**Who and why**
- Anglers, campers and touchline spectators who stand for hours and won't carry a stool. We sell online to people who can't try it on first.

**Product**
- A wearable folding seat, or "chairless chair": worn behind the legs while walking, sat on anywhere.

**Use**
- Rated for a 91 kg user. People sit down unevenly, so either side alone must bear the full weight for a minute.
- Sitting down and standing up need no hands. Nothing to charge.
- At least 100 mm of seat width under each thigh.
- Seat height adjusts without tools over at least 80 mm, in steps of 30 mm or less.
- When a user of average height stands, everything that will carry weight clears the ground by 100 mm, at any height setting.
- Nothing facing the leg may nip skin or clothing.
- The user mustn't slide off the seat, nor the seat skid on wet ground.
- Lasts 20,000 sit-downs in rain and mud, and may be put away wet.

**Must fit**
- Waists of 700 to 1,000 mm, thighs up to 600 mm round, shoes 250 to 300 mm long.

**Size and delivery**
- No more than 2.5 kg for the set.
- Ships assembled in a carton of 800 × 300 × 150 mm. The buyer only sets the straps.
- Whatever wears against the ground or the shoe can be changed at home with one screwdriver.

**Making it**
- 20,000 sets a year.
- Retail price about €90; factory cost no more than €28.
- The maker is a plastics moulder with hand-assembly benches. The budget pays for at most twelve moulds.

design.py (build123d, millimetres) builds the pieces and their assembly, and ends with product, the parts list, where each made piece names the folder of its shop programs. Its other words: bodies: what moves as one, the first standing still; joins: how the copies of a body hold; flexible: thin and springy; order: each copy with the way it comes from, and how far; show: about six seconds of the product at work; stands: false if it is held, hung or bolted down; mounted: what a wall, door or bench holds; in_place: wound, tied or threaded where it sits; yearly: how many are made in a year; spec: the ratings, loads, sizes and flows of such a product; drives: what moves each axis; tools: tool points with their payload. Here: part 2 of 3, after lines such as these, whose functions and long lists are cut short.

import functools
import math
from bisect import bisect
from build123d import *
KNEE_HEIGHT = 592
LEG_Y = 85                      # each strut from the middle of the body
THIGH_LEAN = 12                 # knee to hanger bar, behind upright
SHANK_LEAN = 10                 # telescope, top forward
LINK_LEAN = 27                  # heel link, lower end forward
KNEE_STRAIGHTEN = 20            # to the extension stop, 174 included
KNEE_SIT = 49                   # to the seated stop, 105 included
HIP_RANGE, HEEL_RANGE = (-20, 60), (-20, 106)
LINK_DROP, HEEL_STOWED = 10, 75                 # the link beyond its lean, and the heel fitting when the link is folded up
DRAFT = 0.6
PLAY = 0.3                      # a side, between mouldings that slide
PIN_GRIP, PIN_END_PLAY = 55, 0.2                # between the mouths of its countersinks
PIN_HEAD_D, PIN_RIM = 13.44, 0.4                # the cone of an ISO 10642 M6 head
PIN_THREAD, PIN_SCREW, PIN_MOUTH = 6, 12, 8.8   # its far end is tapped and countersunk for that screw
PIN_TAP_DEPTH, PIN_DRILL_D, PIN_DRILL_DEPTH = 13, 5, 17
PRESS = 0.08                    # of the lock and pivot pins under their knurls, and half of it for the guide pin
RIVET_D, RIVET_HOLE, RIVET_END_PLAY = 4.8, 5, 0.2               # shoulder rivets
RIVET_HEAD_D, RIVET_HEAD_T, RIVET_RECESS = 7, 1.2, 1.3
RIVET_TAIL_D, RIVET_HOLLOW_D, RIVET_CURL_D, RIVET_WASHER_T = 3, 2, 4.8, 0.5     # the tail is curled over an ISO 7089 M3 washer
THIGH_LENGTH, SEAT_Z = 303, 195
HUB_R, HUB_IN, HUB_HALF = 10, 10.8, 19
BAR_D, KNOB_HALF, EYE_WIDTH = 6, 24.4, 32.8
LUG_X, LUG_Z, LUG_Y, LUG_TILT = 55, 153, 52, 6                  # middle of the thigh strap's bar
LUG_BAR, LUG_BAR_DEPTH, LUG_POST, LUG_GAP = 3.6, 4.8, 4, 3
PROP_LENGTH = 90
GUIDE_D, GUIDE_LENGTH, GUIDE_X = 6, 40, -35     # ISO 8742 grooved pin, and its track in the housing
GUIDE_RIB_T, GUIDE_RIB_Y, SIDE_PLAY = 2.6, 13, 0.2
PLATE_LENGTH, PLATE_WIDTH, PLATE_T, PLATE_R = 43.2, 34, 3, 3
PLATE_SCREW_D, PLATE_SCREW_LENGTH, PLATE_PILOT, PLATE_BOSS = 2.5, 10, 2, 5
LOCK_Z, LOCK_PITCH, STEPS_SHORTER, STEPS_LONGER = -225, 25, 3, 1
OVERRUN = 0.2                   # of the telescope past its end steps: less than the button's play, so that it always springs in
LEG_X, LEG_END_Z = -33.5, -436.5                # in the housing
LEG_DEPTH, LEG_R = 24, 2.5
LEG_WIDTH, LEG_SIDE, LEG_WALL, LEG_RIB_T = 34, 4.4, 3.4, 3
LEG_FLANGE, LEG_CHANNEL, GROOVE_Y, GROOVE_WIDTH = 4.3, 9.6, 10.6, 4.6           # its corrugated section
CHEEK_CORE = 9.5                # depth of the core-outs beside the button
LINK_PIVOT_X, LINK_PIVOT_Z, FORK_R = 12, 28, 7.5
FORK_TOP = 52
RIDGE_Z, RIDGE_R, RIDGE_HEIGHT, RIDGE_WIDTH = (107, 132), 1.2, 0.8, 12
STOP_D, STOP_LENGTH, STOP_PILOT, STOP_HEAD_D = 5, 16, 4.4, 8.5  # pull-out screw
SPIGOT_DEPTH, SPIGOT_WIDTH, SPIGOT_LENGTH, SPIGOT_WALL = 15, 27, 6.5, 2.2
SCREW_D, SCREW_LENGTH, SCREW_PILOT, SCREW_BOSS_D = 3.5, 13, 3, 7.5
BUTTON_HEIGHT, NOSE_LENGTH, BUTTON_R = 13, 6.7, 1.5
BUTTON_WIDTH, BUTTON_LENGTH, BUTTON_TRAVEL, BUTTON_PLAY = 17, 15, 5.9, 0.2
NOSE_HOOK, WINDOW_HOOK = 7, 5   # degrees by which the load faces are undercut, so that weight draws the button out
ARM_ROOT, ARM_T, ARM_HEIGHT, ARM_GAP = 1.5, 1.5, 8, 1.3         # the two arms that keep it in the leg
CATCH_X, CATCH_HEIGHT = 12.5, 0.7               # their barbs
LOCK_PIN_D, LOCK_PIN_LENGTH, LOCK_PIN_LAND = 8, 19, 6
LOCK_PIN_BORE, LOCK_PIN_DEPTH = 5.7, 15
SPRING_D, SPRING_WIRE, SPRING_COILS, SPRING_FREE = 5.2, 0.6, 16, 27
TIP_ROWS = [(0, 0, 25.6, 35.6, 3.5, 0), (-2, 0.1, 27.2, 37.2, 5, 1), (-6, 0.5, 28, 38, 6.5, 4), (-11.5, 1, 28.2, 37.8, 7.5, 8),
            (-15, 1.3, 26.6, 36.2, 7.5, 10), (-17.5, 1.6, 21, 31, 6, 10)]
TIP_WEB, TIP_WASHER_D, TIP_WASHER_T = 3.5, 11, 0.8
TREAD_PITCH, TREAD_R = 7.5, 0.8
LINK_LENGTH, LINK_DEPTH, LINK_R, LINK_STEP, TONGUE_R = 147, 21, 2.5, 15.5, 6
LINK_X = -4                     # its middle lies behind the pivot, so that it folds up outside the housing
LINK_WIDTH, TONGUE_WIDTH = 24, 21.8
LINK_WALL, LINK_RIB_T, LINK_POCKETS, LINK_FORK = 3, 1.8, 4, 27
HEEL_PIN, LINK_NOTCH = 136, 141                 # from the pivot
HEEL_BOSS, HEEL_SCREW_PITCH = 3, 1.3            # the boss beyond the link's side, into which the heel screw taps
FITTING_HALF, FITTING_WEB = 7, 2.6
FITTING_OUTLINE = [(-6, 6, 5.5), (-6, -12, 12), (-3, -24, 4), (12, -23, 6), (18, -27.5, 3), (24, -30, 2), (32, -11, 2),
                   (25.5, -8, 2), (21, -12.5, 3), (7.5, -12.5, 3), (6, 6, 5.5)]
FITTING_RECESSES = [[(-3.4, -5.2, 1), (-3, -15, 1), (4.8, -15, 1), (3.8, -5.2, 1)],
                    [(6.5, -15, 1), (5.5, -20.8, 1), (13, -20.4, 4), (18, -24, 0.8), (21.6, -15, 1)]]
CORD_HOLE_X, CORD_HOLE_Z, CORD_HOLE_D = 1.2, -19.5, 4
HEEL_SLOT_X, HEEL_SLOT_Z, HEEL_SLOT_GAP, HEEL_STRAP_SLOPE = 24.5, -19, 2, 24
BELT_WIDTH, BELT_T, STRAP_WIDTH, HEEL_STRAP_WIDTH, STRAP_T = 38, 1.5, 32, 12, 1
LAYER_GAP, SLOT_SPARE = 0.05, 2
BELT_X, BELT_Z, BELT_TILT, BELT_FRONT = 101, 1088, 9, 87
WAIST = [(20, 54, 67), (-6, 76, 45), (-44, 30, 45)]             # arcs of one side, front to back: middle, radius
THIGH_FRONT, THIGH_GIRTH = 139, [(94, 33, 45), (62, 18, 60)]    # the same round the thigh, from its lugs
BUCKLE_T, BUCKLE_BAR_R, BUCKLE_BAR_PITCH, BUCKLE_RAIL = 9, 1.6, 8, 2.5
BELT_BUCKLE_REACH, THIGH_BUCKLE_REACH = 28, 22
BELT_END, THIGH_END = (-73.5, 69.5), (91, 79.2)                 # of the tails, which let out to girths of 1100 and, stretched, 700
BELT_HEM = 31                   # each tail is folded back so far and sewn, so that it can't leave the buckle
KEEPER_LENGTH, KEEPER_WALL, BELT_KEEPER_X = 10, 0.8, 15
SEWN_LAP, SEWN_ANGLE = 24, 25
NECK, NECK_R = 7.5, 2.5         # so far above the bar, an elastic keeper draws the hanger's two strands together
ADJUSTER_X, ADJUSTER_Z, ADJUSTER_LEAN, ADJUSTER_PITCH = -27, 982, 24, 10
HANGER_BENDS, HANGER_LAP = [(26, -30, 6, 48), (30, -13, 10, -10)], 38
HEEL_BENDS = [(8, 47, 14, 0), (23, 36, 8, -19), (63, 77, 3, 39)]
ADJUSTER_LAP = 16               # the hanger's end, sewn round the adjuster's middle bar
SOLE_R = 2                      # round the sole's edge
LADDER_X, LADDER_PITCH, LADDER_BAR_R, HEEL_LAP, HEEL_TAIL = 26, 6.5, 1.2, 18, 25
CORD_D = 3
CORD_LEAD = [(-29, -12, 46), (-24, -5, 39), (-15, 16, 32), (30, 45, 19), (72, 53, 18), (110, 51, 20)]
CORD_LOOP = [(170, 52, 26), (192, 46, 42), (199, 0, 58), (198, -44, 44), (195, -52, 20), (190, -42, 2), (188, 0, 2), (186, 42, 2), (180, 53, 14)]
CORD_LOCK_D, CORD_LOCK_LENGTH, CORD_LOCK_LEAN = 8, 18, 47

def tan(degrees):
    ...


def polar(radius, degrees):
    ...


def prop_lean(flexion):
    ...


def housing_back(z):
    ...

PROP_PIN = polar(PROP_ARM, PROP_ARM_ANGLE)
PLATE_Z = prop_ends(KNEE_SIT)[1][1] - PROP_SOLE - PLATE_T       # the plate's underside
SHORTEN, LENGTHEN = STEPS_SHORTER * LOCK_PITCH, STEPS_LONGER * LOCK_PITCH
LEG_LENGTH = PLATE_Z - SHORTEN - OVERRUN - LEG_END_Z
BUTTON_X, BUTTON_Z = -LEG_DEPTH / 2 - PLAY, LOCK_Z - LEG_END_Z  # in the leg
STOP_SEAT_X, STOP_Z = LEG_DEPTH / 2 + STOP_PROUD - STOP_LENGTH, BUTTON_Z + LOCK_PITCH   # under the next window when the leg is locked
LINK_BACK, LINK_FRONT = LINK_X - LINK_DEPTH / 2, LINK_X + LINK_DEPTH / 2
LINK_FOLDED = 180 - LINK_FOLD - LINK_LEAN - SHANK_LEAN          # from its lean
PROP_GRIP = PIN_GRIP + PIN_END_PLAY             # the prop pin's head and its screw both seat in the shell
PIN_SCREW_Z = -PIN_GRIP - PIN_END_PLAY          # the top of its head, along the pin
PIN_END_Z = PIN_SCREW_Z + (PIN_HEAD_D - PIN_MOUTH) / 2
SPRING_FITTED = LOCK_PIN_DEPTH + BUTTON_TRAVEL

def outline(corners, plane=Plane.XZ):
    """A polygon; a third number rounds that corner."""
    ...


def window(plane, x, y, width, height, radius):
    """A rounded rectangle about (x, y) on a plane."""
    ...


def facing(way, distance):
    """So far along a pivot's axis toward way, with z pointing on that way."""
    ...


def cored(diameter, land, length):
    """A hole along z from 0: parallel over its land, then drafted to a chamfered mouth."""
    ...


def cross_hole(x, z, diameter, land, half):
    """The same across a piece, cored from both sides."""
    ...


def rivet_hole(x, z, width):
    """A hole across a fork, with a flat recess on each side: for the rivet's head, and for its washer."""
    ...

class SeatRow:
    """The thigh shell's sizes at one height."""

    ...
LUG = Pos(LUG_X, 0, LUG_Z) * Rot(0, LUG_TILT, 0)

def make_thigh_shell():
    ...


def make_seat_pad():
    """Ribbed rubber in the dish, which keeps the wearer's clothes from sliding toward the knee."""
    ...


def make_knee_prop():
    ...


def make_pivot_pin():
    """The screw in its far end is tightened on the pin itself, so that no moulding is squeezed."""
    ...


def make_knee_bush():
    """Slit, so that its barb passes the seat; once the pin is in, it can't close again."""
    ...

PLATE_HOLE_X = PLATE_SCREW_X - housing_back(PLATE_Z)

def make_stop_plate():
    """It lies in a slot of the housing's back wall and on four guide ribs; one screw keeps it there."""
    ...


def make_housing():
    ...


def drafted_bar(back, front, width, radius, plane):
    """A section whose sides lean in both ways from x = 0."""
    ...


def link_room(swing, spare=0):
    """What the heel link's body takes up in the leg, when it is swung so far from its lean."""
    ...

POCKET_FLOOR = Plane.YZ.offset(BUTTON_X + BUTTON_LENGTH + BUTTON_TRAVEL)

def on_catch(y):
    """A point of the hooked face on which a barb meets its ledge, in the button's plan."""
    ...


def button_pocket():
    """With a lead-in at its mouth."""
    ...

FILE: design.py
@functools.cache
def make_inner_leg():
    front, inner = LEG_DEPTH / 2, LEG_WIDTH - 2 * LEG_SIDE
    front_flange, back_flange = Plane.YZ.offset(front - LEG_FLANGE), Plane.YZ.offset(LEG_FLANGE - front)
    foot, head, crown = FORK_TOP + LEG_SIDE, BUTTON_Z - BUTTON_HEIGHT / 2 - LEG_SIDE, BUTTON_Z + BUTTON_HEIGHT / 2 + LEG_SIDE
    ribs = [RIDGE_Z[0] + k * LOCK_PITCH for k in range(-1, 4)]
    with BuildPart() as leg:
        # The bar, with a lead-in round its top
        loft([drafted_bar(less - front, front - less, LEG_WIDTH - 2 * less, LEG_R - less, Plane.XY.offset(z))
              for z, less in ((0, 0), (LEG_LENGTH - 2, 0), (LEG_LENGTH, 1))], ruled=True)
        eaves = LEG_LENGTH - LEG_DEPTH * tan(DRAFT)
        extrude(outline([(-LEG_DEPTH, -1), (LEG_DEPTH, -1), (LEG_DEPTH, eaves), (0, LEG_LENGTH), (-LEG_DEPTH, eaves)]), LEG_WIDTH, both=True, mode=Mode.INTERSECT)
        # Fork for the heel link, with two lugs; the link's stops are the slopes at its two ends
        with BuildPart():
            apex = LINK_PIVOT_X + FORK_R * math.sqrt(2)
            reach = apex - front + LEG_R + 0.5
            extrude(outline([(apex - reach, LINK_PIVOT_Z - reach), (apex, LINK_PIVOT_Z, FORK_R), (apex - reach, LINK_PIVOT_Z + reach)]), LEG_WIDTH, both=True)
            extrude(drafted_bar(-front, 2 * apex, LEG_WIDTH, LEG_R, Plane.XY), FORK_TOP, mode=Mode.INTERSECT)
        extrude(window(Plane.YZ.offset(LEG_WALL - front), 0, (LEG_WALL + FORK_TOP) / 2, inner - 0.4, FORK_TOP - LEG_WALL, 1), 2 * LEG_DEPTH, taper=-DRAFT, mode=Mode.SUBTRACT)
        add([link_room(swing) for swing in (-LINK_DROP, LINK_FOLDED)], mode=Mode.SUBTRACT)
        add(rivet_hole(LINK_PIVOT_X, LINK_PIVOT_Z, LEG_WIDTH), mode=Mode.SUBTRACT)
        # Corrugated shank: two grooves in front and a ribbed channel behind leave four webs, and a flange on both faces
        for side in (-1, 1):
            extrude(window(back_flange, side * GROOVE_Y, (foot + head) / 2, GROOVE_WIDTH, head - foot, 2), LEG_DEPTH, taper=-DRAFT, mode=Mode.SUBTRACT)
        ends = [foot] + [z + way * LEG_RIB_T / 2 for z in ribs for way in (-1, 1)] + [head]
        for low, high in zip(ends[::2], ends[1::2]):
            extrude(-window(front_flange, 0, (low + high) / 2, LEG_CHANNEL, high - low, 2), LEG_DEPTH, taper=-DRAFT, mode=Mode.SUBTRACT)
        with Locations([(RIDGE_R - RIDGE_HEIGHT - front, 0, z) for z in RIDGE_Z]):
            Cylinder(RIDGE_R, RIDGE_WIDTH, rotation=(90, 0, 0))
        # Head: the button's pocket with a pip for the spring, a window on each side with a hooked ledge for its barbs, and core-outs beside and above
        add(button_pocket(), mode=Mode.SUBTRACT)
        with Locations(POCKET_FLOOR * Pos(0, BUTTON_Z) * Rot(180, 0, 0)):
            Cone(SPRING_D / 2 - SPRING_WIRE - 0.15, 1.4, 2.5, align=(Align.CENTER, Align.CENTER, Align.MIN))
        top = LEG_LENGTH - LEG_SIDE
        for side in (-1, 1):
            catch = window(Plane.YZ.offset(BUTTON_X + CATCH_X), side * (GROOVE_Y - 0.2), BUTTON_Z, GROOVE_WIDTH + 0.4, BUTTON_HEIGHT - 1, 0.6)
            lip = [on_catch(BUTTON_WIDTH / 2 - 1), on_catch(LEG_WIDTH / 2), (0, 0)]
            with BuildPart(mode=Mode.SUBTRACT):
                extrude(catch, LEG_DEPTH, taper=-DRAFT)
                extrude(outline([(BUTTON_X + x, side * y) for x, y in lip], Plane.XY.offset(BUTTON_Z)), BUTTON_HEIGHT, both=True, mode=Mode.SUBTRACT)
            relief = window(Plane.YZ.offset(CHEEK_CORE - front), side * (BUTTON_WIDTH + LEG_WIDTH) / 4, BUTTON_Z, 2.4, BUTTON_HEIGHT + 4, 1)
            extrude(-relief, LEG_DEPTH, taper=-DRAFT, mode=Mode.SUBTRACT)
            extrude(-window(front_flange, side * (inner + LEG_RIB_T) / 4, (crown + top) / 2, (inner - LEG_RIB_T) / 2, top - crown, 2), LEG_DEPTH, taper=-DRAFT, mode=Mode.SUBTRACT)
        # Boss for the pull-out screw, which a driver reaches through the next lock window
        with Locations(Plane.YZ.offset(-front) * Pos(0, STOP_Z)):
            Cone(STOP_HEAD_D / 2 + 2.2, STOP_HEAD_D / 2 + 2.5, LEG_DEPTH - 1, align=(Align.CENTER, Align.CENTER, Align.MIN))
        with Locations(Plane.YZ.offset(STOP_SEAT_X) * Pos(0, STOP_Z)):
            add(cored(STOP_PILOT, 6, front - STOP_SEAT_X), mode=Mode.SUBTRACT)
            add(Rot(180, 0, 0) * cored(STOP_HEAD_D + 2 * SIDE_PLAY, 1, front + STOP_SEAT_X), mode=Mode.SUBTRACT)
        # Spigot for the tip, and a boss through its web on which the washer seats
        extrude(-window(Plane.XY, 0, 0, SPIGOT_DEPTH, SPIGOT_WIDTH, 4), SPIGOT_LENGTH, taper=2)
        with BuildSketch():
            RectangleRounded(SPIGOT_DEPTH - 2 * SPIGOT_WALL, SPIGOT_WIDTH - 2 * SPIGOT_WALL, 1.5)
        extrude(amount=-SPIGOT_LENGTH, taper=-1, mode=Mode.SUBTRACT)
        boss = SPIGOT_LENGTH + TIP_WEB
        Cone(SCREW_BOSS_D / 2 - 0.15, SCREW_BOSS_D / 2, boss, align=(Align.CENTER, Align.CENTER, Align.MAX))
        with Locations(Plane.XY.offset(-boss).reverse()):
            CounterSinkHole(SCREW_PILOT / 2, SCREW_D / 2 + 0.1, boss + LEG_WALL)
    return leg.part


def make_release_button():
    """It is pushed in through a lock window until its barbs catch in the leg."""
    top, half, core = BUTTON_HEIGHT / 2, BUTTON_WIDTH / 2, BUTTON_WIDTH / 2 - ARM_T - ARM_GAP
    with BuildPart() as button:
        extrude(drafted_bar(-top, top, BUTTON_WIDTH, BUTTON_R, Plane((0, 0, 0), (0, 0, 1), (1, 0, 0))), BUTTON_LENGTH + 1, both=True)
        # Side view: the hooked load face on top of the nose, the crown for the thumb, and a lead-in below
        neck, brow, tail = -0.6, 1.3 - NOSE_LENGTH, BUTTON_LENGTH - top * tan(DRAFT)
        hook = [(0.6, top + 0.2), (neck, top - (neck - brow) * tan(NOSE_HOOK)), (brow, top)]
        nose = [(0.3 - NOSE_LENGTH, top - 0.8), (-NOSE_LENGTH, 0, 40), (0.3 - NOSE_LENGTH, 1 - top), (2.5 - NOSE_LENGTH, -top - 0.2)]
        extrude(outline([*hook, *nose, (tail, -top - 0.2), (BUTTON_LENGTH, 0), (tail, top + 0.2)]), BUTTON_WIDTH, both=True, mode=Mode.INTERSECT)
        # Arms with their barbs, and the seat of the lock pin
        for side in (-1, 1):
            extrude(window(Plane.XY, ARM_ROOT + BUTTON_LENGTH / 2, side * (core + ARM_GAP / 2), BUTTON_LENGTH, ARM_GAP, 0.6), top, both=True, taper=-DRAFT, mode=Mode.SUBTRACT)
            for way in (-1, 1):
                relief = window(Plane.XY.offset(way * ARM_HEIGHT / 2), ARM_ROOT + 0.6 + BUTTON_LENGTH / 2, side * (core + 3.3), BUTTON_LENGTH, 6, 0.2)
                extrude(relief, way * top, mode=Mode.SUBTRACT)
            crest = on_catch(half + CATCH_HEIGHT)
            barb = [on_catch(half - 0.5), crest, (crest[0] + 0.4, crest[1]), (tail - 0.1, half - 0.1), (tail - 0.1, half - 0.5)]
            extrude(outline([(x, side * y) for x, y in barb], Plane.XY), ARM_HEIGHT / 2 - 1, both=True)
        with Locations(Plane.YZ.offset(BUTTON_LENGTH - LOCK_PIN_LENGTH)):
            add(cored(LOCK_PIN_D - PRESS, LOCK_PIN_LAND, LOCK_PIN_LENGTH), mode=Mode.SUBTRACT)
    return button.part


def lock_pin_profile():
    """Behind its parallel land it tapers with the draft of its seat."""
    r, bore, nose = LOCK_PIN_D / 2, LOCK_PIN_BORE / 2, -LOCK_PIN_LENGTH
    rim = r + (LOCK_PIN_LENGTH - LOCK_PIN_LAND) * tan(DRAFT)
    return [(0, nose), (r - 0.5, nose), (r, nose + 0.8), (r, nose + LOCK_PIN_LAND), (rim, 0), (bore + 0.3, 0), (bore, -0.3),
            (bore, -LOCK_PIN_DEPTH), (0, -LOCK_PIN_DEPTH)]


def make_lock_pin():
    with BuildPart() as pin:
        revolve(outline(lock_pin_profile()), Axis.Z)
    return pin.part


def make_lock_spring():
    with BuildPart() as spring:
        with BuildSketch():
            Circle(SPRING_D / 2)
            Circle(SPRING_D / 2 - SPRING_WIRE, mode=Mode.SUBTRACT)
        extrude(amount=SPRING_FITTED)
    return spring.part


def tip_plane(row):
    return Plane(Pos(row[1], 0, row[0]) * Rot(0, -row[5], 0))


def make_ground_tip():
    with BuildPart() as tip:
        loft([window(tip_plane(row), 0, 0, *row[2:5]) for row in TIP_ROWS])
        # Socket, screw recess, tread, and a notch for the link at the end of its drop
        add(link_room(-LINK_DROP, PLAY), mode=Mode.SUBTRACT)
        extrude(-window(Plane.XY, 0, 0, SPIGOT_DEPTH, SPIGOT_WIDTH, 4), SPIGOT_LENGTH, taper=2, mode=Mode.SUBTRACT)
        with Locations(Plane.XY.offset(-SPIGOT_LENGTH - TIP_WEB - 12).reverse()):
            CounterBoreHole(SCREW_BOSS_D / 2, TIP_WASHER_D / 2 + PLAY, 12)
        with Locations(tip_plane(TIP_ROWS[-1])):
            with Locations([(way * TREAD_PITCH - 1.6, 0) for way in (-1, 1)]):
                Cylinder(TREAD_R, 50, rotation=(90, 0, 0), mode=Mode.SUBTRACT)
    return tip.part


# ================================================================ heel link
def heel_screw_hole():
    """A recess for the heel screw's head on one side of the fork, and a pilot for its thread on the other."""
    pilot, bore, recess, floor = SCREW_PILOT / 2, RIVET_HOLE / 2, RIVET_HEAD_D / 2 + PLAY, LINK_WIDTH / 2 - RIVET_RECESS
    side = [(0, -LINK_WIDTH), (pilot, -LINK_WIDTH), (pilot, 0), (bore, 0), (bore, floor - 0.3), (bore + 0.3, floor),
            (recess, floor), (recess + 0.5, LINK_WIDTH), (0, LINK_WIDTH)]
    with BuildPart() as cut:
        revolve(outline([(LINK_X + r, y) for r, y in side], Plane.XY.offset(-HEEL_PIN)), Axis((LINK_X, 0, -HEEL_PIN), (0, 1, 0)))
    return cut.part


@functools.cache
def make_heel_link():
    inner, fork = LINK_WIDTH - 2 * LINK_WALL, 2 * (FITTING_HALF + PLAY)
    with BuildPart() as link:
        extrude(drafted_bar(LINK_BACK, LINK_FRONT, LINK_WIDTH, LINK_R, Plane.XY.offset(-LINK_STEP)), -LINK_LENGTH)
        chamfer(link.edges().group_by(Axis.Z)[-1], 0.8)
        with Locations(Pos(LINK_X, 0, -LINK_LENGTH) * Rot(0, LINK_LEAN, 0)):
            Box(80, 40, 60, align=(Align.CENTER, Align.CENTER, Align.MAX), mode=Mode.SUBTRACT)
        extrude(drafted_bar(0.8 - TONGUE_R, TONGUE_R - 0.8, TONGUE_WIDTH, 1.5, Plane.XY), -LINK_STEP)
        Cylinder(TONGUE_R, LINK_WIDTH, rotation=(90, 0, 0))
        # Pockets in the underside, and the fork for the heel fitting
        extrude(-window(Plane.YZ.offset(TONGUE_R - LINK_WALL - 0.8), 0, -(LINK_STEP + TONGUE_R) / 2, inner - 3, LINK_STEP - TONGUE_R - 1, 1),
                LINK_DEPTH, taper=-DRAFT, mode=Mode.SUBTRACT)
        floor, first = Plane.YZ.offset(LINK_FRONT - LINK_WALL), LINK_STEP + LINK_WALL
        pitch = (LINK_LENGTH - LINK_FORK - first) / LINK_POCKETS
        for k in range(LINK_POCKETS + 1):
            length, width = (pitch - LINK_RIB_T, inner - 0.2) if k < LINK_POCKETS else (2 * LINK_FORK, fork)
            extrude(-window(floor, 0, -first - k * pitch - length / 2, width, length, 1), LINK_DEPTH, taper=-DRAFT, mode=Mode.SUBTRACT)
        extrude(window(floor, 0, -LINK_NOTCH - LINK_FORK / 2, fork, LINK_FORK, 1), LINK_WALL, mode=Mode.SUBTRACT)
        add(cross_hole(0, 0, RIVET_HOLE, 5, LINK_WIDTH / 2), mode=Mode.SUBTRACT)
        with Locations(Pos(LINK_X, 0, -HEEL_PIN) * facing(-1, LINK_WIDTH / 2 - 1)):
            Cone(SCREW_BOSS_D / 2 + 0.05, SCREW_BOSS_D / 2, HEEL_BOSS + 1, align=(Align.CENTER, Align.CENTER, Align.MIN))
        add(heel_screw_hole(), mode=Mode.SUBTRACT)
    return link.part


HEEL_SLOT = Pos(HEEL_SLOT_X, 0, HEEL_SLOT_Z) * Rot(0, HEEL_STRAP_SLOPE, 0)


def make_heel_fitting():
    with BuildPart() as fitting:
        extrude(outline(FITTING_OUTLINE), FITTING_HALF, both=True, taper=DRAFT)
        slot = window(Plane(HEEL_SLOT * Plane.XZ.location), 0, 0, HEEL_SLOT_GAP, HEEL_STRAP_WIDTH + SLOT_SPARE, 0.8)
        extrude(slot, FITTING_HALF, both=True, taper=-DRAFT, mode=Mode.SUBTRACT)
        for corners in FITTING_RECESSES:
            cut = extrude(outline(corners, Plane.XZ.offset(FITTING_WEB / 2)), FITTING_HALF, taper=-DRAFT, mode=Mode.SUBTRACT)
            mirror(cut, Plane.XZ, mode=Mode.SUBTRACT)
        add(cross_hole(0, 0, RIVET_HOLE, 4, FITTING_HALF) + cross_hole(CORD_HOLE_X, CORD_HOLE_Z, CORD_HOLE_D, 1, FITTING_HALF), mode=Mode.SUBTRACT)
    return fitting.part


def rivet_grip(width):
    """From under a rivet's head to its shoulder: longer than the fork, so that setting it squeezes no moulding."""
    return width - 2 * RIVET_RECESS + RIVET_END_PLAY


def rivet_body(width):
    """A shoulder rivet from the middle of its head to the root of its tail."""
    head, r, end = RIVET_HEAD_D / 2, RIVET_D / 2, -rivet_grip(width)
    return [(0, RIVET_HEAD_T), (head - 0.3, RIVET_HEAD_T), (head, RIVET_HEAD_T - 0.3), (head, 0), (r, 0), (r, end + 0.3), (r - 0.3, end), (RIVET_TAIL_D / 2, end)]


def shoulder_rivet(width):
    """Its hollow tail is curled over a washer, which it clamps on the shoulder."""
    end, hollow, curl = -rivet_grip(width), RIVET_HOLLOW_D / 2, RIVET_CURL_D / 2
    under = end - RIVET_WASHER_T
    tail = [(RIVET_TAIL_D / 2, under), (curl, under), (curl - 0.2, under - 0.4), (hollow + 0.4, under - 0.5), (hollow, under - 0.1), (hollow, end), (0, end + 0.3)]
    with BuildPart() as rivet:
        revolve(outline(rivet_body(width) + tail), Axis.Z)
    return rivet.part


def make_link_rivet():
    return shoulder_rivet(LEG_WIDTH)


# Along the heel screw from under its head: its shoulder's seat on the link's far cheek, and its end
HEEL_SCREW_SEAT = -rivet_grip(LINK_WIDTH) / 2 - FITTING_HALF - PLAY - 0.05
HEEL_SCREW_END = -(rivet_grip(LINK_WIDTH) + LINK_WIDTH) / 2 - HEEL_BOSS


def make_heel_screw():
    """The heel fitting turns on its shoulder; its cross recess is the tip screw's."""
    head, r, thread = RIVET_HEAD_D / 2, RIVET_D / 2, SCREW_D / 2
    with BuildPart() as screw:
        revolve(outline([(0, RIVET_HEAD_T), (head - 0.3, RIVET_HEAD_T), (head, RIVET_HEAD_T - 0.3), (head, 0), (r, 0), (r, HEEL_SCREW_SEAT),
                         (thread, HEEL_SCREW_SEAT), (thread, HEEL_SCREW_END + 0.6), (thread - 0.6, HEEL_SCREW_END), (0, HEEL_SCREW_END)]), Axis.Z)
        with Locations((0, 0, RIVET_HEAD_T)):
            Box(SCREW_D, SCREW_D / 4, 4, mode=Mode.SUBTRACT)
            Box(SCREW_D / 4, SCREW_D, 4, mode=Mode.SUBTRACT)
    return screw.part


# ================================================================ webbing
# A run of webbing is a start (x along it, z its face) and steps: flat length, then bend angle, mid radius and slant of the bend's axis.
def bent(angle, radius, slant, share=1.0):
    """The move through a share of one bend."""
    lift = math.copysign(radius, angle)
    drift = radius * math.radians(abs(angle)) * share * tan(slant)
    return Rot(0, 0, -slant) * Pos(0, drift, lift) * Rot(0, -angle * share, 0) * Pos(0, 0, -lift) * Rot(0, 0, slant)


def end_of(start, steps):
    for flat, *bend in steps:
        start = start * Pos(flat, 0, 0) * bent(*bend)
    return start


def around(arcs):
    """The run in the XY plane from a point, round arcs (x, y, radius; + turns left), to a point."""
    lines = []
    for (x0, y0, r0), (x1, y1, r1) in zip(arcs, arcs[1:]):
        flat = math.sqrt((x1 - x0) ** 2 + (y1 - y0) ** 2 - (r1 - r0) ** 2)
        lines.append((flat, math.degrees(math.atan2(y1 - y0, x1 - x0) - math.atan2(r1 - r0, flat))))
    steps = [(flat, (after - heading) % math.copysign(360, r), abs(r), 0) for (flat, heading), (_, after), (_, _, r) in zip(lines, lines[1:], arcs[1:])]
    return Pos(*arcs[0][:2]) * Rot(0, 0, lines[0][1]) * Rot(-90, 0, 0), steps + [(lines[-1][0], 0, 0, 0)]


def onto(start, steps, plane, radius):
    """The step that runs on to a plane and folds the webbing onto it."""
    at = Plane(end_of(start, steps))
    axis = at.z_dir.cross(plane.z_dir)
    slant = math.degrees(math.atan(axis.dot(at.x_dir) / axis.dot(at.y_dir)))
    angle = math.copysign(at.z_dir.get_angle(plane.z_dir), -plane.z_dir.dot(at.x_dir))
    reach = (plane.origin - at.origin).dot(plane.z_dir) / at.x_dir.dot(plane.z_dir)
    return reach - radius * tan(abs(angle) / 2) / math.cos(math.radians(slant)), angle, radius, slant


def webbing(start, steps, width, thickness):
    """The strip along a run: its flats and bends, sewn into one solid."""
    lengths, seams, at, before, half = [], [], start, 0, width / 2
    for flat, angle, radius, slant in steps:
        corners = [(-half * tan(before), -half), (flat - half * tan(slant), -half), (flat + half * tan(slant), half), (half * tan(before), half)]
        with BuildPart() as straight:
            extrude(outline(corners, Plane(at * Pos(0, 0, -thickness / 2))), thickness)
        lengths.append(straight.part)
        if angle:
            at, across = at * Pos(flat, 0, 0), half / math.cos(math.radians(slant))
            edge = [(a * across, b * thickness / 2) for a, b in ((-1, -1), (1, -1), (1, 1), (-1, 1))]
            sections = [outline(edge, Plane(at * bent(angle, radius, slant, k / 8) * Rot(0, 0, -slant) * Plane.YZ.location)) for k in range(9)]
            with BuildPart() as bend:
                if slant:
                    loft(sections)
                else:
                    revolve(sections[0], Axis((0, 0, math.copysign(radius, angle)), (0, -angle, 0)).located(at), abs(angle))
            lengths.append(bend.part)
            seams += [sections[0].center(), sections[-1].center()]
            at, before = at * bent(angle, radius, slant), slant
    with BuildPart() as strap:
        add(Solid(Shell([face for part in lengths for face in part.faces() if all((face.center() - seam).length > 0.01 for seam in seams)])))
    return strap.part


def through_buckle(front, reach, thickness):
    """Arcs by which webbing that comes along y goes round a buckle's inner bar and back under its outer bar."""
    r = BUCKLE_BAR_R + LAYER_GAP + thickness / 2
    return [(front + r, reach, -r), (front + r + thickness + LAYER_GAP, reach + BUCKLE_BAR_PITCH, r)]


def over(arc, *layers):
    """The arc on which a tail runs back outside these layers."""
    x, y, r = arc
    return x, y, -r - sum(layer + LAYER_GAP for layer in layers)


def flipped(arcs):
    """The same arcs on the other side of the x axis, run the other way."""
    return [(x, -y, r) for x, y, r in reversed(arcs)]


def belt_run():
    along, fold = (Vector(WAIST[1][:2]) - Vector(WAIST[2][:2])).normalized(), 1.6 * BELT_T
    out = along.rotate(Axis.Z, 90)
    hem = [(*tuple(Vector(BELT_END) + along * x + out * y)[:2], r) for x, y, r in ((BELT_HEM, BELT_T + 2 * LAYER_GAP, 0), (0, fold, fold))]
    tail = hem + [over(WAIST[1], BELT_T, STRAP_T), over(WAIST[0], BELT_T)]
    side = tail + through_buckle(BELT_FRONT, BELT_BUCKLE_REACH, BELT_T)[::-1] + WAIST
    return around(side + flipped(side))


def make_waist_belt():
    return webbing(*belt_run(), BELT_WIDTH, BELT_T)


def thigh_strap_run():
    """From the sewn loop on a lug, round one side of the thigh, through the buckle and back."""
    r = math.hypot(LUG_BAR, LUG_BAR_DEPTH) / 2 + LAYER_GAP + STRAP_T / 2
    arcs = [(0, -LUG_Y, r)] + [(x, -y, radius) for x, y, radius in reversed(THIGH_GIRTH)]
    tail = through_buckle(THIGH_FRONT, THIGH_BUCKLE_REACH, STRAP_T) + [over(THIGH_GIRTH[0], STRAP_T), (*THIGH_END, 0)]
    arcs += [(x, -y, radius) for x, y, radius in tail]
    start, steps = around(arcs)
    start = Pos(0, -LUG_Y, 0) * Location((0, 0, 0), start.orientation) * Pos(0, 0, -r)
    turn, ease = math.radians(SEWN_ANGLE), 2 * STRAP_T
    slope = (r * (1 + math.cos(turn)) - ease * (1 - math.cos(turn)) - STRAP_T - LAYER_GAP) / math.sin(turn)
    loop = [(SEWN_LAP, -SEWN_ANGLE, ease, 0), (slope, 180 + SEWN_ANGLE, r, 0)]
    return start * end_of(Location(), loop).inverse(), loop + steps


def make_thigh_strap():
    return webbing(*thigh_strap_run(), STRAP_WIDTH, STRAP_T)


BELT = Pos(BELT_X, 0, BELT_Z) * Rot(0, -BELT_TILT, 0)
HIP_X, HIP_Z = (a + b for a, b in zip((0, KNEE_HEIGHT), polar(THIGH_LENGTH, 90 + THIGH_LEAN)))
ADJUSTER = Pos(ADJUSTER_X - HIP_X, 0, ADJUSTER_Z - HIP_Z) * Rot(0, ADJUSTER_LEAN, 0)
LAYER = STRAP_T + LAYER_GAP
ON_BAR = BUCKLE_BAR_R + LAYER_GAP + STRAP_T / 2                 # the radius of webbing that lies on an adjuster's bar
STRANDS = Rot(0, Vector(0, 0, 1).get_angle((ADJUSTER * Pos(ON_BAR + LAYER / 2, 0, -ADJUSTER_PITCH)).position), 0)   # z from the shell's bar up the doubled hanger


def hanger_run(side):
    """From its end, which is sewn round the adjuster's middle bar, down and freely round the shell's bar, up through the adjuster and on to the belt.
    Sliding the adjuster sets the belt from 45 nearer the bar to 55 further. The webbing is elastic, and gives the 45 more of a full stride. Origin on the bar."""
    def on(place, x, along, radius):
        point = (place * Pos(x, 0, along)).position
        return point.X, point.Z, radius

    low_bar = (STRANDS.inverse() * ADJUSTER * Pos(0, 0, -ADJUSTER_PITCH)).position.Z
    lap = [on(STRANDS, 1.5 * LAYER, low_bar - ADJUSTER_LAP, 0), on(ADJUSTER, 0, -ADJUSTER_PITCH, ON_BAR + 2 * LAYER)]
    down = [on(ADJUSTER, 0, 0, ON_BAR), on(ADJUSTER, 0, -ADJUSTER_PITCH, -ON_BAR - LAYER)]
    neck = [on(STRANDS, way * (NECK_R + LAYER / 2), NECK, NECK_R) for way in (1, -1)]
    up = [on(ADJUSTER, 0, -ADJUSTER_PITCH, ON_BAR), on(ADJUSTER, 0, 0, -ON_BAR - LAYER), on(ADJUSTER, 0, ADJUSTER_PITCH, ON_BAR), on(ADJUSTER, ON_BAR, 2 * ADJUSTER_PITCH, 0)]
    start, steps = around(lap + down + [neck[0], (0, 0, -(BAR_D + STRAP_T + PLAY) / 2), neck[1]] + up)
    start, steps = Rot(90, 0, 0) * start, steps[:-1] + HANGER_BENDS
    belt_start, belt_steps = belt_run()
    patch = BELT * end_of(belt_start, belt_steps[:len(belt_steps) // 2 + 1]) * Pos(0, 0, -(BELT_T + STRAP_T + LAYER_GAP) / 2)
    steps.append(onto(start, steps, Plane(Pos(-HIP_X, LEG_Y, -HIP_Z) * patch).reverse(), 4 * STRAP_T))
    steps.append((HANGER_LAP, 0, 0, steps[-1][3]))
    return start, [(flat, angle, radius, -side * slant) for flat, angle, radius, slant in steps]


def make_right_hanger():
    return webbing(*hanger_run(-1), STRAP_WIDTH, STRAP_T)


def make_left_hanger():
    return webbing(*hanger_run(1), STRAP_WIDTH, STRAP_T)


SHANK = Pos(0, 0, KNEE_HEIGHT) * Rot(0, SHANK_LEAN, 0)
LEG = SHANK * Pos(LEG_X, 0, LEG_END_Z)
LINK = Pos((LEG * Pos(LINK_PIVOT_X, 0, LINK_PIVOT_Z)).position) * Rot(0, -LINK_LEAN, 0)
HEEL = Pos((LINK * Pos(LINK_X, 0, -HEEL_PIN)).position)
HEEL_STRAP = Pos((HEEL * HEEL_SLOT * Pos((HEEL_SLOT_GAP - STRAP_T - LAYER_GAP) / 2, 0, 0)).position)


HEEL_START = Rot(0, HEEL_STRAP_SLOPE, 0) * Plane((0, 0, 0), (0, -1, 0), (1, 0, 0)).location
HEEL_BACK = [(flat, angle, radius, -slant) for flat, (_, angle, radius, slant) in zip((LADDER_X, HEEL_BENDS[1][0]), HEEL_BENDS[1::-1])]
# On the strap beside the ladder lock's middle bar: x toward the heel, y toward the shoe
LADDER = HEEL_START * Pos(-HEEL_BENDS[0][0], 0, 0) * end_of(Location(), HEEL_BACK).inverse() * Rot(90, 0, 0)
ON_LADDER = LADDER_BAR_R + LAYER_GAP + STRAP_T / 2
LADDER_BARS = [(LADDER_PITCH, -ON_LADDER - LAYER), (0, -ON_LADDER), (-LADDER_PITCH, -ON_LADDER)]


def heel_strap_run():
    """From its tail through the ladder lock, through the fitting, down the shoe's side, under the arch and up to a loop sewn round the lock's last bar.
    Origin in the fitting's slot."""
    # The wearer pulls the tail until the ring is stretched by a fifth: 55 further on a 270 shoe, 90 on a 240, none on a 320; drawn unstretched
    half = HEEL_BENDS + [onto(HEEL_START, HEEL_BENDS, Plane.XY.offset(STRAP_T / 2 - HEEL_STRAP.position.Z), SOLE_R)]
    end = Plane(end_of(HEEL_START, half))
    flats = [-2 * end.origin.Y / end.x_dir.Y, half[-1][0]]
    sole, welt = [(flat, angle, radius, -slant) for flat, (_, angle, radius, slant) in zip(flats, reversed(half))]
    nose, middle, last = LADDER_BARS
    start, tail = around([(HEEL_TAIL, -LAYER, 0), (*nose, ON_LADDER), (*middle, -ON_LADDER), (LADDER_X, 0, 0)])
    ease, lap = 2 * STRAP_T, -2 * LADDER_PITCH
    _, loop = around([(LADDER_X - HEEL_BENDS[-1][0], 0, 0), (*last, -ON_LADDER), (lap, -LAYER - ease, ease), (lap - HEEL_LAP, -LAYER, 0)])
    return LADDER * start, [*tail[:-1], *HEEL_BACK, (2 * half[0][0], *half[0][1:]), *half[1:], sole, welt, *loop]


def make_heel_strap():
    return webbing(*heel_strap_run(), HEEL_STRAP_WIDTH, STRAP_T)

# ================================================================ bought parts
def buckle_half(width, reach, thickness, socket):
    """One half of a side-release buckle with a ladder lock at each end; it lies along y, the webbing's face toward -x."""
    outer, slot, body = width + SLOT_SPARE + 2 * BUCKLE_RAIL, width + SLOT_SPARE, reach - 6
    bars = through_buckle(0, reach, thickness)
    middle, way = bars[0][0] + thickness / 2, -1 if socket else 1
    plane = Plane.YZ.offset(middle)
    with BuildPart() as half:
        length = BUCKLE_BAR_PITCH + 12
        extrude(window(plane, way * (body - 3 + length / 2), 0, length, outer, 3), 3, both=True)
        extrude(window(plane, way * (body + length / 2), 0, length, slot, 1), 3, both=True, mode=Mode.SUBTRACT)
        with Locations([(x, way * y, 0) for x, y, _ in bars]):
            Cylinder(BUCKLE_BAR_R, outer - 1)
        prong = [(body - 2, outer / 2 - 3), (3, outer / 2 - 3), (3, outer / 2 - 0.5, 0.5), (-6, outer / 2 - 0.5, 3), (-10, outer / 2 - 6, 1), (body - 2, outer / 2 - 6)]
        if socket:
            extrude(window(plane, -1.6, 0, 2 * body - 3.2, outer, 3), BUCKLE_T / 2, both=True)
            fillet(half.edges().group_by(Axis.X)[0] + half.edges().group_by(Axis.X)[-1], 1.2)
            extrude(window(plane, 3, 0, 2 * body, outer - 5, 1), 2.7, both=True, mode=Mode.SUBTRACT)
            for side in (-1, 1):
                extrude(window(plane, -4, side * outer / 2, 14.4, 13, 2), BUCKLE_T, both=True, mode=Mode.SUBTRACT)
        else:
            for side in (-1, 1):
                extrude(outline([(y, side * z, *radius) for y, z, *radius in prong], plane), 2.5, both=True)
            extrude(window(plane, (body - 10) / 2, 0, body + 6, 5, 1.5), 2.5, both=True)
    return half.part


def make_belt_buckle_socket():
    return buckle_half(BELT_WIDTH, BELT_BUCKLE_REACH, BELT_T, True)


def make_belt_buckle_plug():
    return buckle_half(BELT_WIDTH, BELT_BUCKLE_REACH, BELT_T, False)


def make_thigh_buckle_socket():
    return buckle_half(STRAP_WIDTH, THIGH_BUCKLE_REACH, STRAP_T, True)


def make_thigh_buckle_plug():
    return buckle_half(STRAP_WIDTH, THIGH_BUCKLE_REACH, STRAP_T, False)


def make_strap_adjuster():
    slot = STRAP_WIDTH + SLOT_SPARE
    with BuildPart() as adjuster:
        for side in (-1, 1):
            extrude(window(Plane.XZ.offset(side * (slot + BUCKLE_RAIL) / 2), 0, 0, 4.5, 2 * ADJUSTER_PITCH + 5, 2), BUCKLE_RAIL / 2, both=True)
        with Locations([(0, 0, k * ADJUSTER_PITCH) for k in (-1, 0, 1)]):
            Cylinder(BUCKLE_BAR_R, slot + 1, rotation=(90, 0, 0))
    return adjuster.part


def make_heel_adjuster():
    """A ladder lock: the strap's own pull jams its tail under the first bar."""
    slot, depth = HEEL_STRAP_WIDTH + SLOT_SPARE, 2 * ON_LADDER + LAYER
    with BuildPart() as lock:
        for side in (-1, 1):
            rail = window(Plane.XY.offset(side * (slot + BUCKLE_RAIL) / 2), 0, (STRAP_T - depth) / 2 - 0.2, 2 * LADDER_PITCH + 6, depth + 0.4, 2)
            extrude(rail, BUCKLE_RAIL / 2, both=True)
        with Locations(LADDER_BARS):
            Cylinder(LADDER_BAR_R, slot + 1)
    return lock.part


def keeper(width, gap):
    """An elastic loop round two layers of webbing that run along x."""
    slot = width + 1
    with BuildPart() as loop:
        extrude(window(Plane.YZ, 0, 0, gap + 2 * KEEPER_WALL, slot + 2 * KEEPER_WALL, KEEPER_WALL + 0.4), KEEPER_LENGTH / 2, both=True)
        extrude(window(Plane.YZ, 0, 0, gap, slot, 0.4), KEEPER_LENGTH / 2, both=True, mode=Mode.SUBTRACT)
    return loop.part


def make_belt_keeper():
    return keeper(BELT_WIDTH, 2 * (BELT_T + PLAY))


def make_thigh_keeper():
    return keeper(STRAP_WIDTH, 2 * (STRAP_T + PLAY))


def make_hanger_keeper():
    return keeper(STRAP_WIDTH, 2 * STRAP_T)


def make_heel_keeper():
    return keeper(HEEL_STRAP_WIDTH, 2 * STRAP_T)


def make_cord_lock():
    with BuildPart() as lock:
        Cylinder(CORD_LOCK_D / 2, CORD_LOCK_LENGTH * 2 / 3)
        fillet(lock.edges().group_by(Axis.Z)[0], 2)
        Cylinder(CORD_LOCK_D / 2 - 1, CORD_LOCK_LENGTH * 2 / 3, align=(Align.CENTER, Align.CENTER, Align.MIN))
        fillet(lock.edges().group_by(Axis.Z)[-1], 1.2)
        Cylinder(CORD_D / 2, CORD_LOCK_D + 1, rotation=(90, 0, 0), mode=Mode.SUBTRACT)
    return lock.part


def ring(bore, outside, thickness):
    with BuildPart() as washer:
        Cylinder(outside / 2, thickness, align=(Align.CENTER, Align.CENTER, Align.MIN))
        Hole(bore / 2)
    return washer.part


def make_rivet_washer():
    return ring(RIVET_TAIL_D + 0.2, RIVET_HEAD_D, RIVET_WASHER_T)


def make_tip_washer():
    return ring(3.7, TIP_WASHER_D, TIP_WASHER_T)


def socket_screw(profile, key, depth):
    with BuildPart() as screw:
        revolve(outline(profile), Axis.Z)
        with BuildSketch(Plane.XY.offset(profile[0][1])):
            RegularPolygon(key / 2, 6, major_radius=False)
        extrude(amount=-depth, mode=Mode.SUBTRACT)
    return screw.part


def make_pin_screw():
    head, r = PIN_HEAD_D / 2, PIN_THREAD / 2
    return socket_screw([(0, 0), (head, 0), (r, r - head), (r, 0.6 - PIN_SCREW), (r - 0.6, -PIN_SCREW), (0, -PIN_SCREW)], 4, 2.6)


def make_stop_screw():
    head, r = STOP_HEAD_D / 2, STOP_D / 2
    return socket_screw([(0, STOP_D), (head - 0.4, STOP_D), (head, STOP_D - 0.5), (head, 0), (r, 0), (r, 0.6 - STOP_LENGTH), (r - 0.6, -STOP_LENGTH), (0, -STOP_LENGTH)], 4, 2.75)


def make_guide_pin():
    # Its three grooves raise ridges to 6.25 over the middle third, which bite into the prop; drawn plain
    with BuildPart() as pin:
        Cylinder(GUIDE_D / 2, GUIDE_LENGTH, align=(Align.CENTER, Align.CENTER, Align.MIN))
        chamfer(pin.edges().filter_by(GeomType.CIRCLE), 0.6)
    return pin.part


def tapping_screw(d, length):
    head, top = 0.95 * d, 0.83 * d
    with BuildPart() as screw:
        revolve(outline([(0, top), (head, top, d / 3), (head, 0), (d / 2, 0), (d / 2, 0.8 * d - length), (d / 10, -length), (0, -length)]), Axis.Z)
        with Locations((0, 0, top)):
            Box(d, d / 4, top, mode=Mode.SUBTRACT)
            Box(d / 4, d, top, mode=Mode.SUBTRACT)
    return screw.part


def make_tip_screw():
    return tapping_screw(SCREW_D, SCREW_LENGTH)


def make_plate_screw():
    return tapping_screw(PLATE_SCREW_D, PLATE_SCREW_LENGTH)


# ================================================================ places, for a strut in the plane y = 0
RIGHT, LEFT = -1, 1
SIDES = (RIGHT, LEFT)
HIP = Pos(HIP_X, 0, HIP_Z)
THIGH = Pos(0, 0, KNEE_HEIGHT) * Rot(0, -THIGH_LEAN, 0)
SEAT = THIGH * Pos(SeatRow(SEAT_Z).face(0), 0, SEAT_Z)
PROP_HEAD = THIGH * Pos(PROP_PIN[0], 0, PROP_PIN[1])
PROP = Pos(PROP_HEAD.position) * Rot(0, SHANK_LEAN + prop_lean(0), 0)
PROP_FOOT = PROP * Pos(0, 0, -PROP_LENGTH)
PLATE = SHANK * Pos(housing_back(PLATE_Z), 0, PLATE_Z)
STOP_SCREW = LEG * Pos(STOP_SEAT_X, 0, STOP_Z) * Rot(0, -90, 0)
BUTTON = LEG * Pos(BUTTON_X, 0, BUTTON_Z)
LOCK_PIN = BUTTON * Pos(BUTTON_LENGTH, 0, 0) * Rot(0, 90, 0)
SPRING = LOCK_PIN * Pos(0, 0, -LOCK_PIN_DEPTH)
TIP_WASHER = LEG * Pos(0, 0, -SPIGOT_LENGTH - TIP_WEB) * Rot(180, 0, 0)
CORD_HOLE = HEEL * Pos(CORD_HOLE_X, 0, CORD_HOLE_Z)
CORD_LOCK = CORD_HOLE * Rot(0, 180 + CORD_LOCK_LEAN, 0)
THIGH_BUCKLE = THIGH * LUG * Pos(THIGH_FRONT, 0, 0)
BELT_BUCKLE = BELT * Pos(BELT_FRONT, 0, 0)
BELT_KEEPER_Y = WAIST[0][1] + WAIST[0][2] + BELT_T / 2 + PLAY
HANGER_KEEPER = HIP * STRANDS * Pos(0, 0, NECK + KEEPER_LENGTH / 2) * Rot(0, -90, 0) * Rot(90, 0, 0)
HEEL_KEEPER = HEEL_STRAP * LADDER * Pos(HEEL_TAIL - KEEPER_LENGTH / 2 - 2, -LAYER / 2, 0)
THIGH_KEEPER = Pos(*THIGH_GIRTH[0][:2]) * Rot(0, 0, -45) * Pos(0, THIGH_GIRTH[0][2] + STRAP_T / 2)


def on(side):
    return Pos(0, side * LEG_Y, 0)


if __name__ == "__main__":
    shell, pad, prop, housing, leg = make_thigh_shell(), make_seat_pad(), make_knee_prop(), make_housing(), make_inner_leg()
    pivot_pin, bush, plate, guide_pin = make_pivot_pin(), make_knee_bush(), make_stop_plate(), make_guide_pin()
    pin_screw, plate_screw, stop_screw, rivet_washer = make_pin_screw(), make_plate_screw(), make_stop_screw(), make_rivet_washer()
    button, lock_pin, spring = make_release_button(), make_lock_pin(), make_lock_spring()
    tip, tip_washer, tip_screw = make_ground_tip(), make_tip_washer(), make_tip_screw()
    link, fitting, link_rivet, heel_screw = make_heel_link(), make_heel_fitting(), make_link_rivet(), make_heel_screw()
    belt, right_hanger, left_hanger, adjuster = make_waist_belt(), make_right_hanger(), make_left_hanger(), make_strap_adjuster()
    thigh_strap, heel_strap, cord_lock = make_thigh_strap(), make_heel_strap(), make_cord_lock()
    belt_socket, belt_plug = make_belt_buckle_socket(), make_belt_buckle_plug()
    thigh_socket, thigh_plug = make_thigh_buckle_socket(), make_thigh_buckle_plug()
    belt_keeper, thigh_keeper, hanger_keeper = make_belt_keeper(), make_thigh_keeper(), make_hanger_keeper()
    heel_adjuster, heel_keeper = make_heel_adjuster(), make_heel_keeper()
    pivots = [(side, at, grip) for at, grip in ((SHANK, PIN_GRIP), (PROP_HEAD, PROP_GRIP)) for side in SIDES]
    pairs = [(side, way) for way in SIDES for side in SIDES]

    assembly = Compound(children=[
        BELT * belt,  # Waist belt-1
        BELT_BUCKLE * belt_socket,  # Belt buckle socket-1
        BELT_BUCKLE * belt_plug,  # Belt buckle plug-1
        *[BELT * Pos(BELT_KEEPER_X, side * BELT_KEEPER_Y, 0) * belt_keeper for side in SIDES],  # Belt keeper
        on(RIGHT) * HIP * right_hanger,  # Right hanger-1
        on(LEFT) * HIP * left_hanger,  # Left hanger-1
        *[on(side) * HIP * ADJUSTER * adjuster for side in SIDES],  # Strap adjuster
        *[on(side) * HANGER_KEEPER * hanger_keeper for side in SIDES],  # Hanger keeper
        *[on(side) * THIGH * shell for side in SIDES],  # Thigh shell
        *[on(side) * THIGH * pad for side in SIDES],  # Seat pad
        *[on(side) * THIGH * LUG * Rot(90 + 90 * way, 0, 0) * thigh_strap for side, way in pairs],  # Thigh strap
        *[on(side) * THIGH_BUCKLE * thigh_socket for side in SIDES],  # Thigh buckle socket
        *[on(side) * THIGH_BUCKLE * thigh_plug for side in SIDES],  # Thigh buckle plug
        *[on(side) * THIGH * LUG * Rot(90 - 90 * way, 0, 0) * THIGH_KEEPER * thigh_keeper for side, way in pairs],  # Thigh keeper
        *[on(side) * THIGH * facing(way, HUB_HALF) * bush for side, way in pairs],  # Knee bush
        *[on(side) * at * facing(side, grip / 2) * pivot_pin for side, at, grip in pivots],  # Pivot pin
        *[on(side) * at * facing(-side, -PIN_SCREW_Z - grip / 2) * pin_screw for side, at, grip in pivots],  # Pin screw
        *[on(side) * PROP * prop for side in SIDES],  # Knee prop
        *[on(side) * PROP_FOOT * facing(1, -GUIDE_LENGTH / 2) * guide_pin for side in SIDES],  # Guide pin
        *[on(side) * SHANK * housing for side in SIDES],  # Housing
        *[on(side) * PLATE * plate for side in SIDES],  # Stop plate
        *[on(side) * PLATE * Pos(PLATE_HOLE_X, 0, PLATE_T) * plate_screw for side in SIDES],  # Plate screw
        *[on(side) * LEG * leg for side in SIDES],  # Inner leg
        *[on(side) * STOP_SCREW * stop_screw for side in SIDES],  # Stop screw
        *[on(side) * BUTTON * button for side in SIDES],  # Release button
        *[on(side) * LOCK_PIN * lock_pin for side in SIDES],  # Lock pin
        *[on(side) * SPRING * spring for side in SIDES],  # Lock spring
        *[on(side) * LEG * tip for side in SIDES],  # Ground tip
        *[on(side) * TIP_WASHER * tip_washer for side in SIDES],  # Tip washer
        *[on(side) * TIP_WASHER * Pos(0, 0, TIP_WASHER_T) * tip_screw for side in SIDES],  # Tip screw
        *[on(side) * LINK * link for side in SIDES],  # Heel link
        *[on(side) * LINK * facing(side, rivet_grip(LEG_WIDTH) / 2) * link_rivet for side in SIDES],  # Link rivet
        *[on(side) * HEEL * fitting for side in SIDES],  # Heel fitting
        *[on(side) * HEEL * facing(1, rivet_grip(LINK_WIDTH) / 2) * heel_screw for side in SIDES],  # Heel screw
        *[on(side) * LINK * facing(-side, rivet_grip(LEG_WIDTH) / 2) * rivet_washer for side in SIDES],  # Rivet washer
        *[on(side) * HEEL_STRAP * heel_strap for side in SIDES],  # Heel strap
        *[on(side) * HEEL_STRAP * LADDER * heel_adjuster for side in SIDES],  # Heel adjuster
        *[on(side) * HEEL_KEEPER * heel_keeper for side in SIDES],  # Heel keeper
        *[on(side) * CORD_LOCK * Pos(0, -side * (FITTING_HALF + PLAY + CORD_LOCK_D / 2), 0) * cord_lock for side in SIDES],  # Cord lock
    ])


# ================================================================ product
def xyz(vector):
    return [round(v, 4) for v in vector]


def strut(side):
    """All that one strut adds to the product."""
    name, n = ("right", 1) if side == RIGHT else ("left", 2)

    def a(*pieces, second=False):
        return [f"{piece}-{n + 2 * second}" for piece in pieces]

    def both(*pieces):
        return a(*pieces) + a(*pieces, second=True)

    def at(place):
        return xyz((on(side) * place).position)

    def in_chain(joint, kind, upper, lower, place, axis, **more):
        """The right shoe stands on the floor: the right strut's joints carry what is above them, the left strut's what hangs below."""
        base, moved = (lower, upper) if side == RIGHT else (upper, lower)
        return {"name": joint, "type": kind, "on": base, "moves": moved, "at": at(place), "axis": xyz(Vector(axis) * side), **more}

    hanger = f"{name.title()} hanger-1"
    thigh, prop, housing, leg, release, link, heel = (f"{name} {body}" for body in ("thigh", "prop", "housing", "leg", "release", "link", "shoe"))
    hip, knee, swing, telescope, press, pivot, ankle = (f"{name} {joint}" for joint in ("hip", "knee", "prop pin", "telescope", "length release", "link pivot", "heel pin"))
    up, forward = Plane(SHANK).z_dir, Plane(SHANK).x_dir
    cord = [[heel, at(CORD_HOLE * Pos(0, side * y, 0)), [0, side, 0]] for y in (-FITTING_HALF - 2 * CORD_LOCK_D, FITTING_HALF)]
    cord += [[heel, [x, side * (LEG_Y - y), z]] for x, y, z in CORD_LEAD + CORD_LOOP + CORD_LOOP[:1]]
    shortest, longest = SHORTEN + OVERRUN, -LENGTHEN - OVERRUN
    return {
        "bodies": {
            # The cord lock is threaded on the shoe cord, which alone holds it against the fitting
            heel: a("Heel fitting", "Heel strap", "Heel adjuster", "Heel keeper", "Cord lock"),
            thigh: a("Thigh shell", "Seat pad", "Thigh buckle socket", "Thigh buckle plug") + a("Pivot pin", "Pin screw", second=True)
            + both("Knee bush", "Thigh strap", "Thigh keeper"),
            prop: a("Knee prop", "Guide pin"),
            housing: a("Housing", "Stop plate", "Plate screw", "Pivot pin", "Pin screw"),
            # Each rivet, with its washer, is free to turn in both members
            leg: a("Inner leg", "Stop screw", "Lock spring", "Ground tip", "Tip washer", "Tip screw", "Link rivet", "Rivet washer"),
            release: a("Release button", "Lock pin"),
            link: a("Heel link", "Heel screw")},
        "joins": [
            [hanger, "Waist belt-1", "sew"], [*a("Belt keeper"), "Waist belt-1", "sew"],
            *([*pair, "sew"] for pair in zip(both("Thigh keeper"), both("Thigh strap"))),
            # Each of these straps passes through a slot of the moulding and is sewn to itself
            *([strap, *a("Thigh shell"), "sew"] for strap in both("Thigh strap")),
            [*a("Seat pad", "Thigh shell"), "glue"],
            # These keepers grip the webbing by their own stretch, and let it be pulled through
            [*a("Hanger keeper"), hanger, "clamp"], [*a("Heel keeper", "Heel strap"), "clamp"],
            # The heel strap runs through the fitting's closed slot, and its ladder lock shuts the ring
            [*a("Heel strap", "Heel fitting"), "tie"],
            # The webbing is reeved round the bars, not knotted, and its own pull keeps it there
            [*a("Strap adjuster"), hanger, "tie"], [*a("Thigh strap", "Thigh buckle socket"), "tie"],
            [*a("Thigh strap", second=True), *a("Thigh buckle plug"), "tie"], [*a("Heel strap", "Heel adjuster"), "tie"],
            *([bush, *a("Thigh shell"), "snap"] for bush in both("Knee bush")), [*a("Release button", "Inner leg"), "snap"],
            [*a("Guide pin", "Knee prop"), "press"], [*a("Lock pin", "Release button"), "press"],
            [*a("Pivot pin", "Housing"), "press"], [*a("Pivot pin", second=True), *a("Thigh shell"), "press"],
            [*a("Link rivet", "Rivet washer"), "stake"]],
        "joints": [
            # The hanger also bends, twists and stretches; only its swing round the bar is a joint here
            in_chain(hip, "hinge", "harness", thigh, HIP, (0, -1, 0), range=list(HIP_RANGE), holds_by="load"),
            in_chain(knee, "hinge", thigh, housing, SHANK, (0, 1, 0), range=[-KNEE_STRAIGHTEN, KNEE_SIT], holds_by="load"),
            in_chain(telescope, "slide", housing, leg, BUTTON, up, range=[longest, shortest], after={press: BUTTON_TRAVEL}, holds_by=a("Release button", "Housing")),
            in_chain(pivot, "hinge", leg, link, LINK, (0, -1, 0), range=[-LINK_DROP, LINK_FOLDED], after={ankle: HEEL_STOWED}, holds_by="load"),
            in_chain(ankle, "hinge", link, heel, HEEL, (0, 1, 0), range=list(HEEL_RANGE), holds_by="load"),
            {"name": swing, "type": "hinge", "on": thigh, "moves": prop, "at": at(PROP), "axis": [0, 1, 0]},
            {"name": press, "type": "slide", "on": leg, "moves": release, "at": at(BUTTON), "axis": xyz(forward), "range": [0, BUTTON_TRAVEL]}],
        "loops": [{"type": "slot", "between": [housing, prop], "at": at(PROP_FOOT), "axis": [0, 1, 0], "along": xyz(up)}],
        "stops": [
            {"joint": knee, "at": KNEE_SIT, "between": a("Knee prop", "Stop plate")},
            {"joint": knee, "at": -KNEE_STRAIGHTEN, "between": a("Thigh shell", "Housing")},
            {"joint": telescope, "at": shortest, "between": a("Inner leg", "Stop plate")},
            {"joint": telescope, "at": longest, "between": a("Stop screw", "Housing")},
            {"joint": press, "at": 0, "between": a("Release button", "Inner leg")},
            {"joint": press, "at": BUTTON_TRAVEL, "between": a("Release button", "Inner leg")},
            {"joint": pivot, "at": -LINK_DROP, "between": a("Heel link", "Inner leg")},
            {"joint": pivot, "at": LINK_FOLDED, "between": a("Heel link", "Inner leg")}],
        "springs": [{"copy": a("Lock spring")[0], "from": [release, at(SPRING)], "to": [leg, at(SPRING * Pos(0, 0, SPRING_FITTED))]}],
        "cables": [{"d": CORD_D, "finish": "black rubber", "through": cord}],
        "order": [
            {"group": f"{name} release", "steps": [
                {"put": a("Release button")},
                {"put": a("Lock pin"), "from": xyz(forward), "travel": 25},
                {"put": a("Lock spring"), "from": xyz(forward), "travel": 25}]},
            {"group": f"{name} link", "steps": [
                {"put": a("Heel link")},
                {"put": a("Heel fitting"), "from": [0, 0, -1], "travel": 30},
                {"put": a("Heel screw"), "from": [0, 1, 0], "travel": 30}]},
            {"group": f"{name} leg", "steps": [
                {"put": a("Inner leg")},
                {"put": [f"@{name} link"], "from": xyz(forward), "travel": 40},
                {"put": a("Rivet washer"), "from": [0, -side, 0], "travel": 10},
                {"put": a("Link rivet"), "from": [0, side, 0], "travel": 45},
                {"put": a("Ground tip"), "from": xyz(-up), "travel": 15},
                {"put": a("Tip washer"), "from": xyz(-up), "travel": 15},
                {"put": a("Tip screw"), "from": xyz(-up), "travel": 25}]},
            {"group": f"{name} housing", "steps": [
                {"put": a("Housing")},
                {"put": a("Stop plate"), "from": xyz(-forward), "travel": 50},
                {"put": a("Plate screw"), "from": xyz(up), "travel": 130}]},
            {"group": f"{name} prop", "steps": [
                {"put": a("Knee prop")},
                {"put": a("Guide pin"), "from": [0, side, 0], "travel": 40}]},
            {"group": f"{name} thigh", "steps": [
                {"put": a("Thigh shell")},
                {"put": a("Seat pad"), "from": xyz(Plane(THIGH).x_dir), "travel": 30},
                {"put": a("Knee bush"), "from": [0, -1, 0], "travel": 25},
                {"put": a("Knee bush", second=True), "from": [0, 1, 0], "travel": 25}]},
            {"group": f"{name} strut", "steps": [
                {"put": [f"@{name} housing"]},
                {"put": [f"@{name} leg"], "from": xyz(-up), "travel": 110},
                # The button goes in through a lock window, and then holds the screw's seat under the next one
                {"put": [f"@{name} release"], "from": xyz(-forward), "travel": 35},
                {"put": a("Stop screw"), "from": xyz(-forward), "travel": 40},
                {"put": [f"@{name} prop"], "from": xyz(up), "travel": 100},
                {"put": [f"@{name} thigh"], "from": xyz(up), "travel": 60},
                {"put": both("Pivot pin"), "from": [0, side, 0], "travel": 70},
                {"put": both("Pin screw"), "from": [0, -side, 0], "travel": 15},
                {"put": a("Heel adjuster", "Heel keeper"), "from": [0, 1, 0], "travel": 20},
                {"put": a("Heel strap"), "in_place": "threaded"},
                {"put": a("Cord lock"), "from": [0, -side, 0], "travel": 20},
                {"put": a("Thigh buckle socket", "Thigh buckle plug"), "from": [1, 0, 0], "travel": 20},
                {"put": both("Thigh keeper"), "from": [0, 0, 1], "travel": 50},
                {"put": both("Thigh strap"), "in_place": "threaded"}]}],
    }


def made(name, material, finish, **more):
    return {name: {"folder": name.lower().replace(" ", "_"), "material": material, "finish": finish, **more}}


def buckle(name, width, grams):
    unit = {"bought": f"side-release buckle {width} mm, dual adjust", "material": "acetal (POM)", "finish": BLACK}
    return {f"{name} buckle socket": {**unit, "grams": grams[0]}, f"{name} buckle plug": {**unit, "grams": grams[1]}}


def angles(hip, knee, link, heel):
    return {"hip": hip, "knee": knee, "link pivot": link, "heel pin": heel}


def pose(seconds, right, left=None):
    struts = {"right": right, "left": left or right}
    return {"move": {f"{name} {joint}": value for name, values in struts.items() for joint, value in values.items()}, "seconds": seconds}


BLACK, YELLOW, WEBBING = "#242322 plastic", "#e6da1e plastic", "#1c1b1b fabric"
STRUTS = [strut(side) for side in SIDES]
STAND, STANCE, SIT = angles(0, 0, 0, 0), angles(-8, -6, 8, 6), angles(39, KNEE_SIT, 87.1, 77.1)
LIFT, STRIDE = angles(14, 30, 26, 16), angles(16, -2, -6, 4)

product = {
    "name": "Wearable folding seat (chairless chair)",
    "yearly": 20000,
    "pieces": {
        **made("Thigh shell", "PA6-GF30", BLACK),
        **made("Knee prop", "PA6-GF30", YELLOW),
        **made("Housing", "PA6-GF30", BLACK),
        **made("Inner leg", "PA6-GF30", BLACK),
        **made("Heel link", "PA6-GF30", BLACK),
        **made("Heel fitting", "PA6", BLACK),
        **made("Release button", "acetal (POM)", YELLOW),
        **made("Knee bush", "acetal (POM)", BLACK),
        **made("Ground tip", "rubber NR", "black rubber"),
        **made("Seat pad", "rubber EPDM", "black rubber"),
        **made("Pivot pin", "stainless steel 304", "stainless steel",
               threads=[{"male": False, "d": PIN_THREAD, "pitch": 1, "from": [0, 0, PIN_END_Z], "to": [0, 0, PIN_END_Z + PIN_TAP_DEPTH]}]),
        **made("Lock pin", "cold-heading steel C10C", "zinc steel"),
        **made("Link rivet", "stainless steel 304", "stainless steel", set=True),
        **made("Heel screw", "stainless steel 304", "stainless steel",
               threads=[{"male": True, "d": SCREW_D, "pitch": -HEEL_SCREW_PITCH, "from": [0, 0, HEEL_SCREW_SEAT], "to": [0, 0, HEEL_SCREW_END]}]),
        **made("Stop plate", "steel C45", "zinc steel"),  # zinc flake
        **made("Lock spring", "stainless steel 304", "stainless steel"),
        **made("Waist belt", "fabric", WEBBING, flexible=True),
        **made("Right hanger", "fabric", WEBBING, flexible=True),
        **made("Left hanger", "fabric", WEBBING, flexible=True),
        **made("Thigh strap", "fabric", WEBBING, flexible=True),
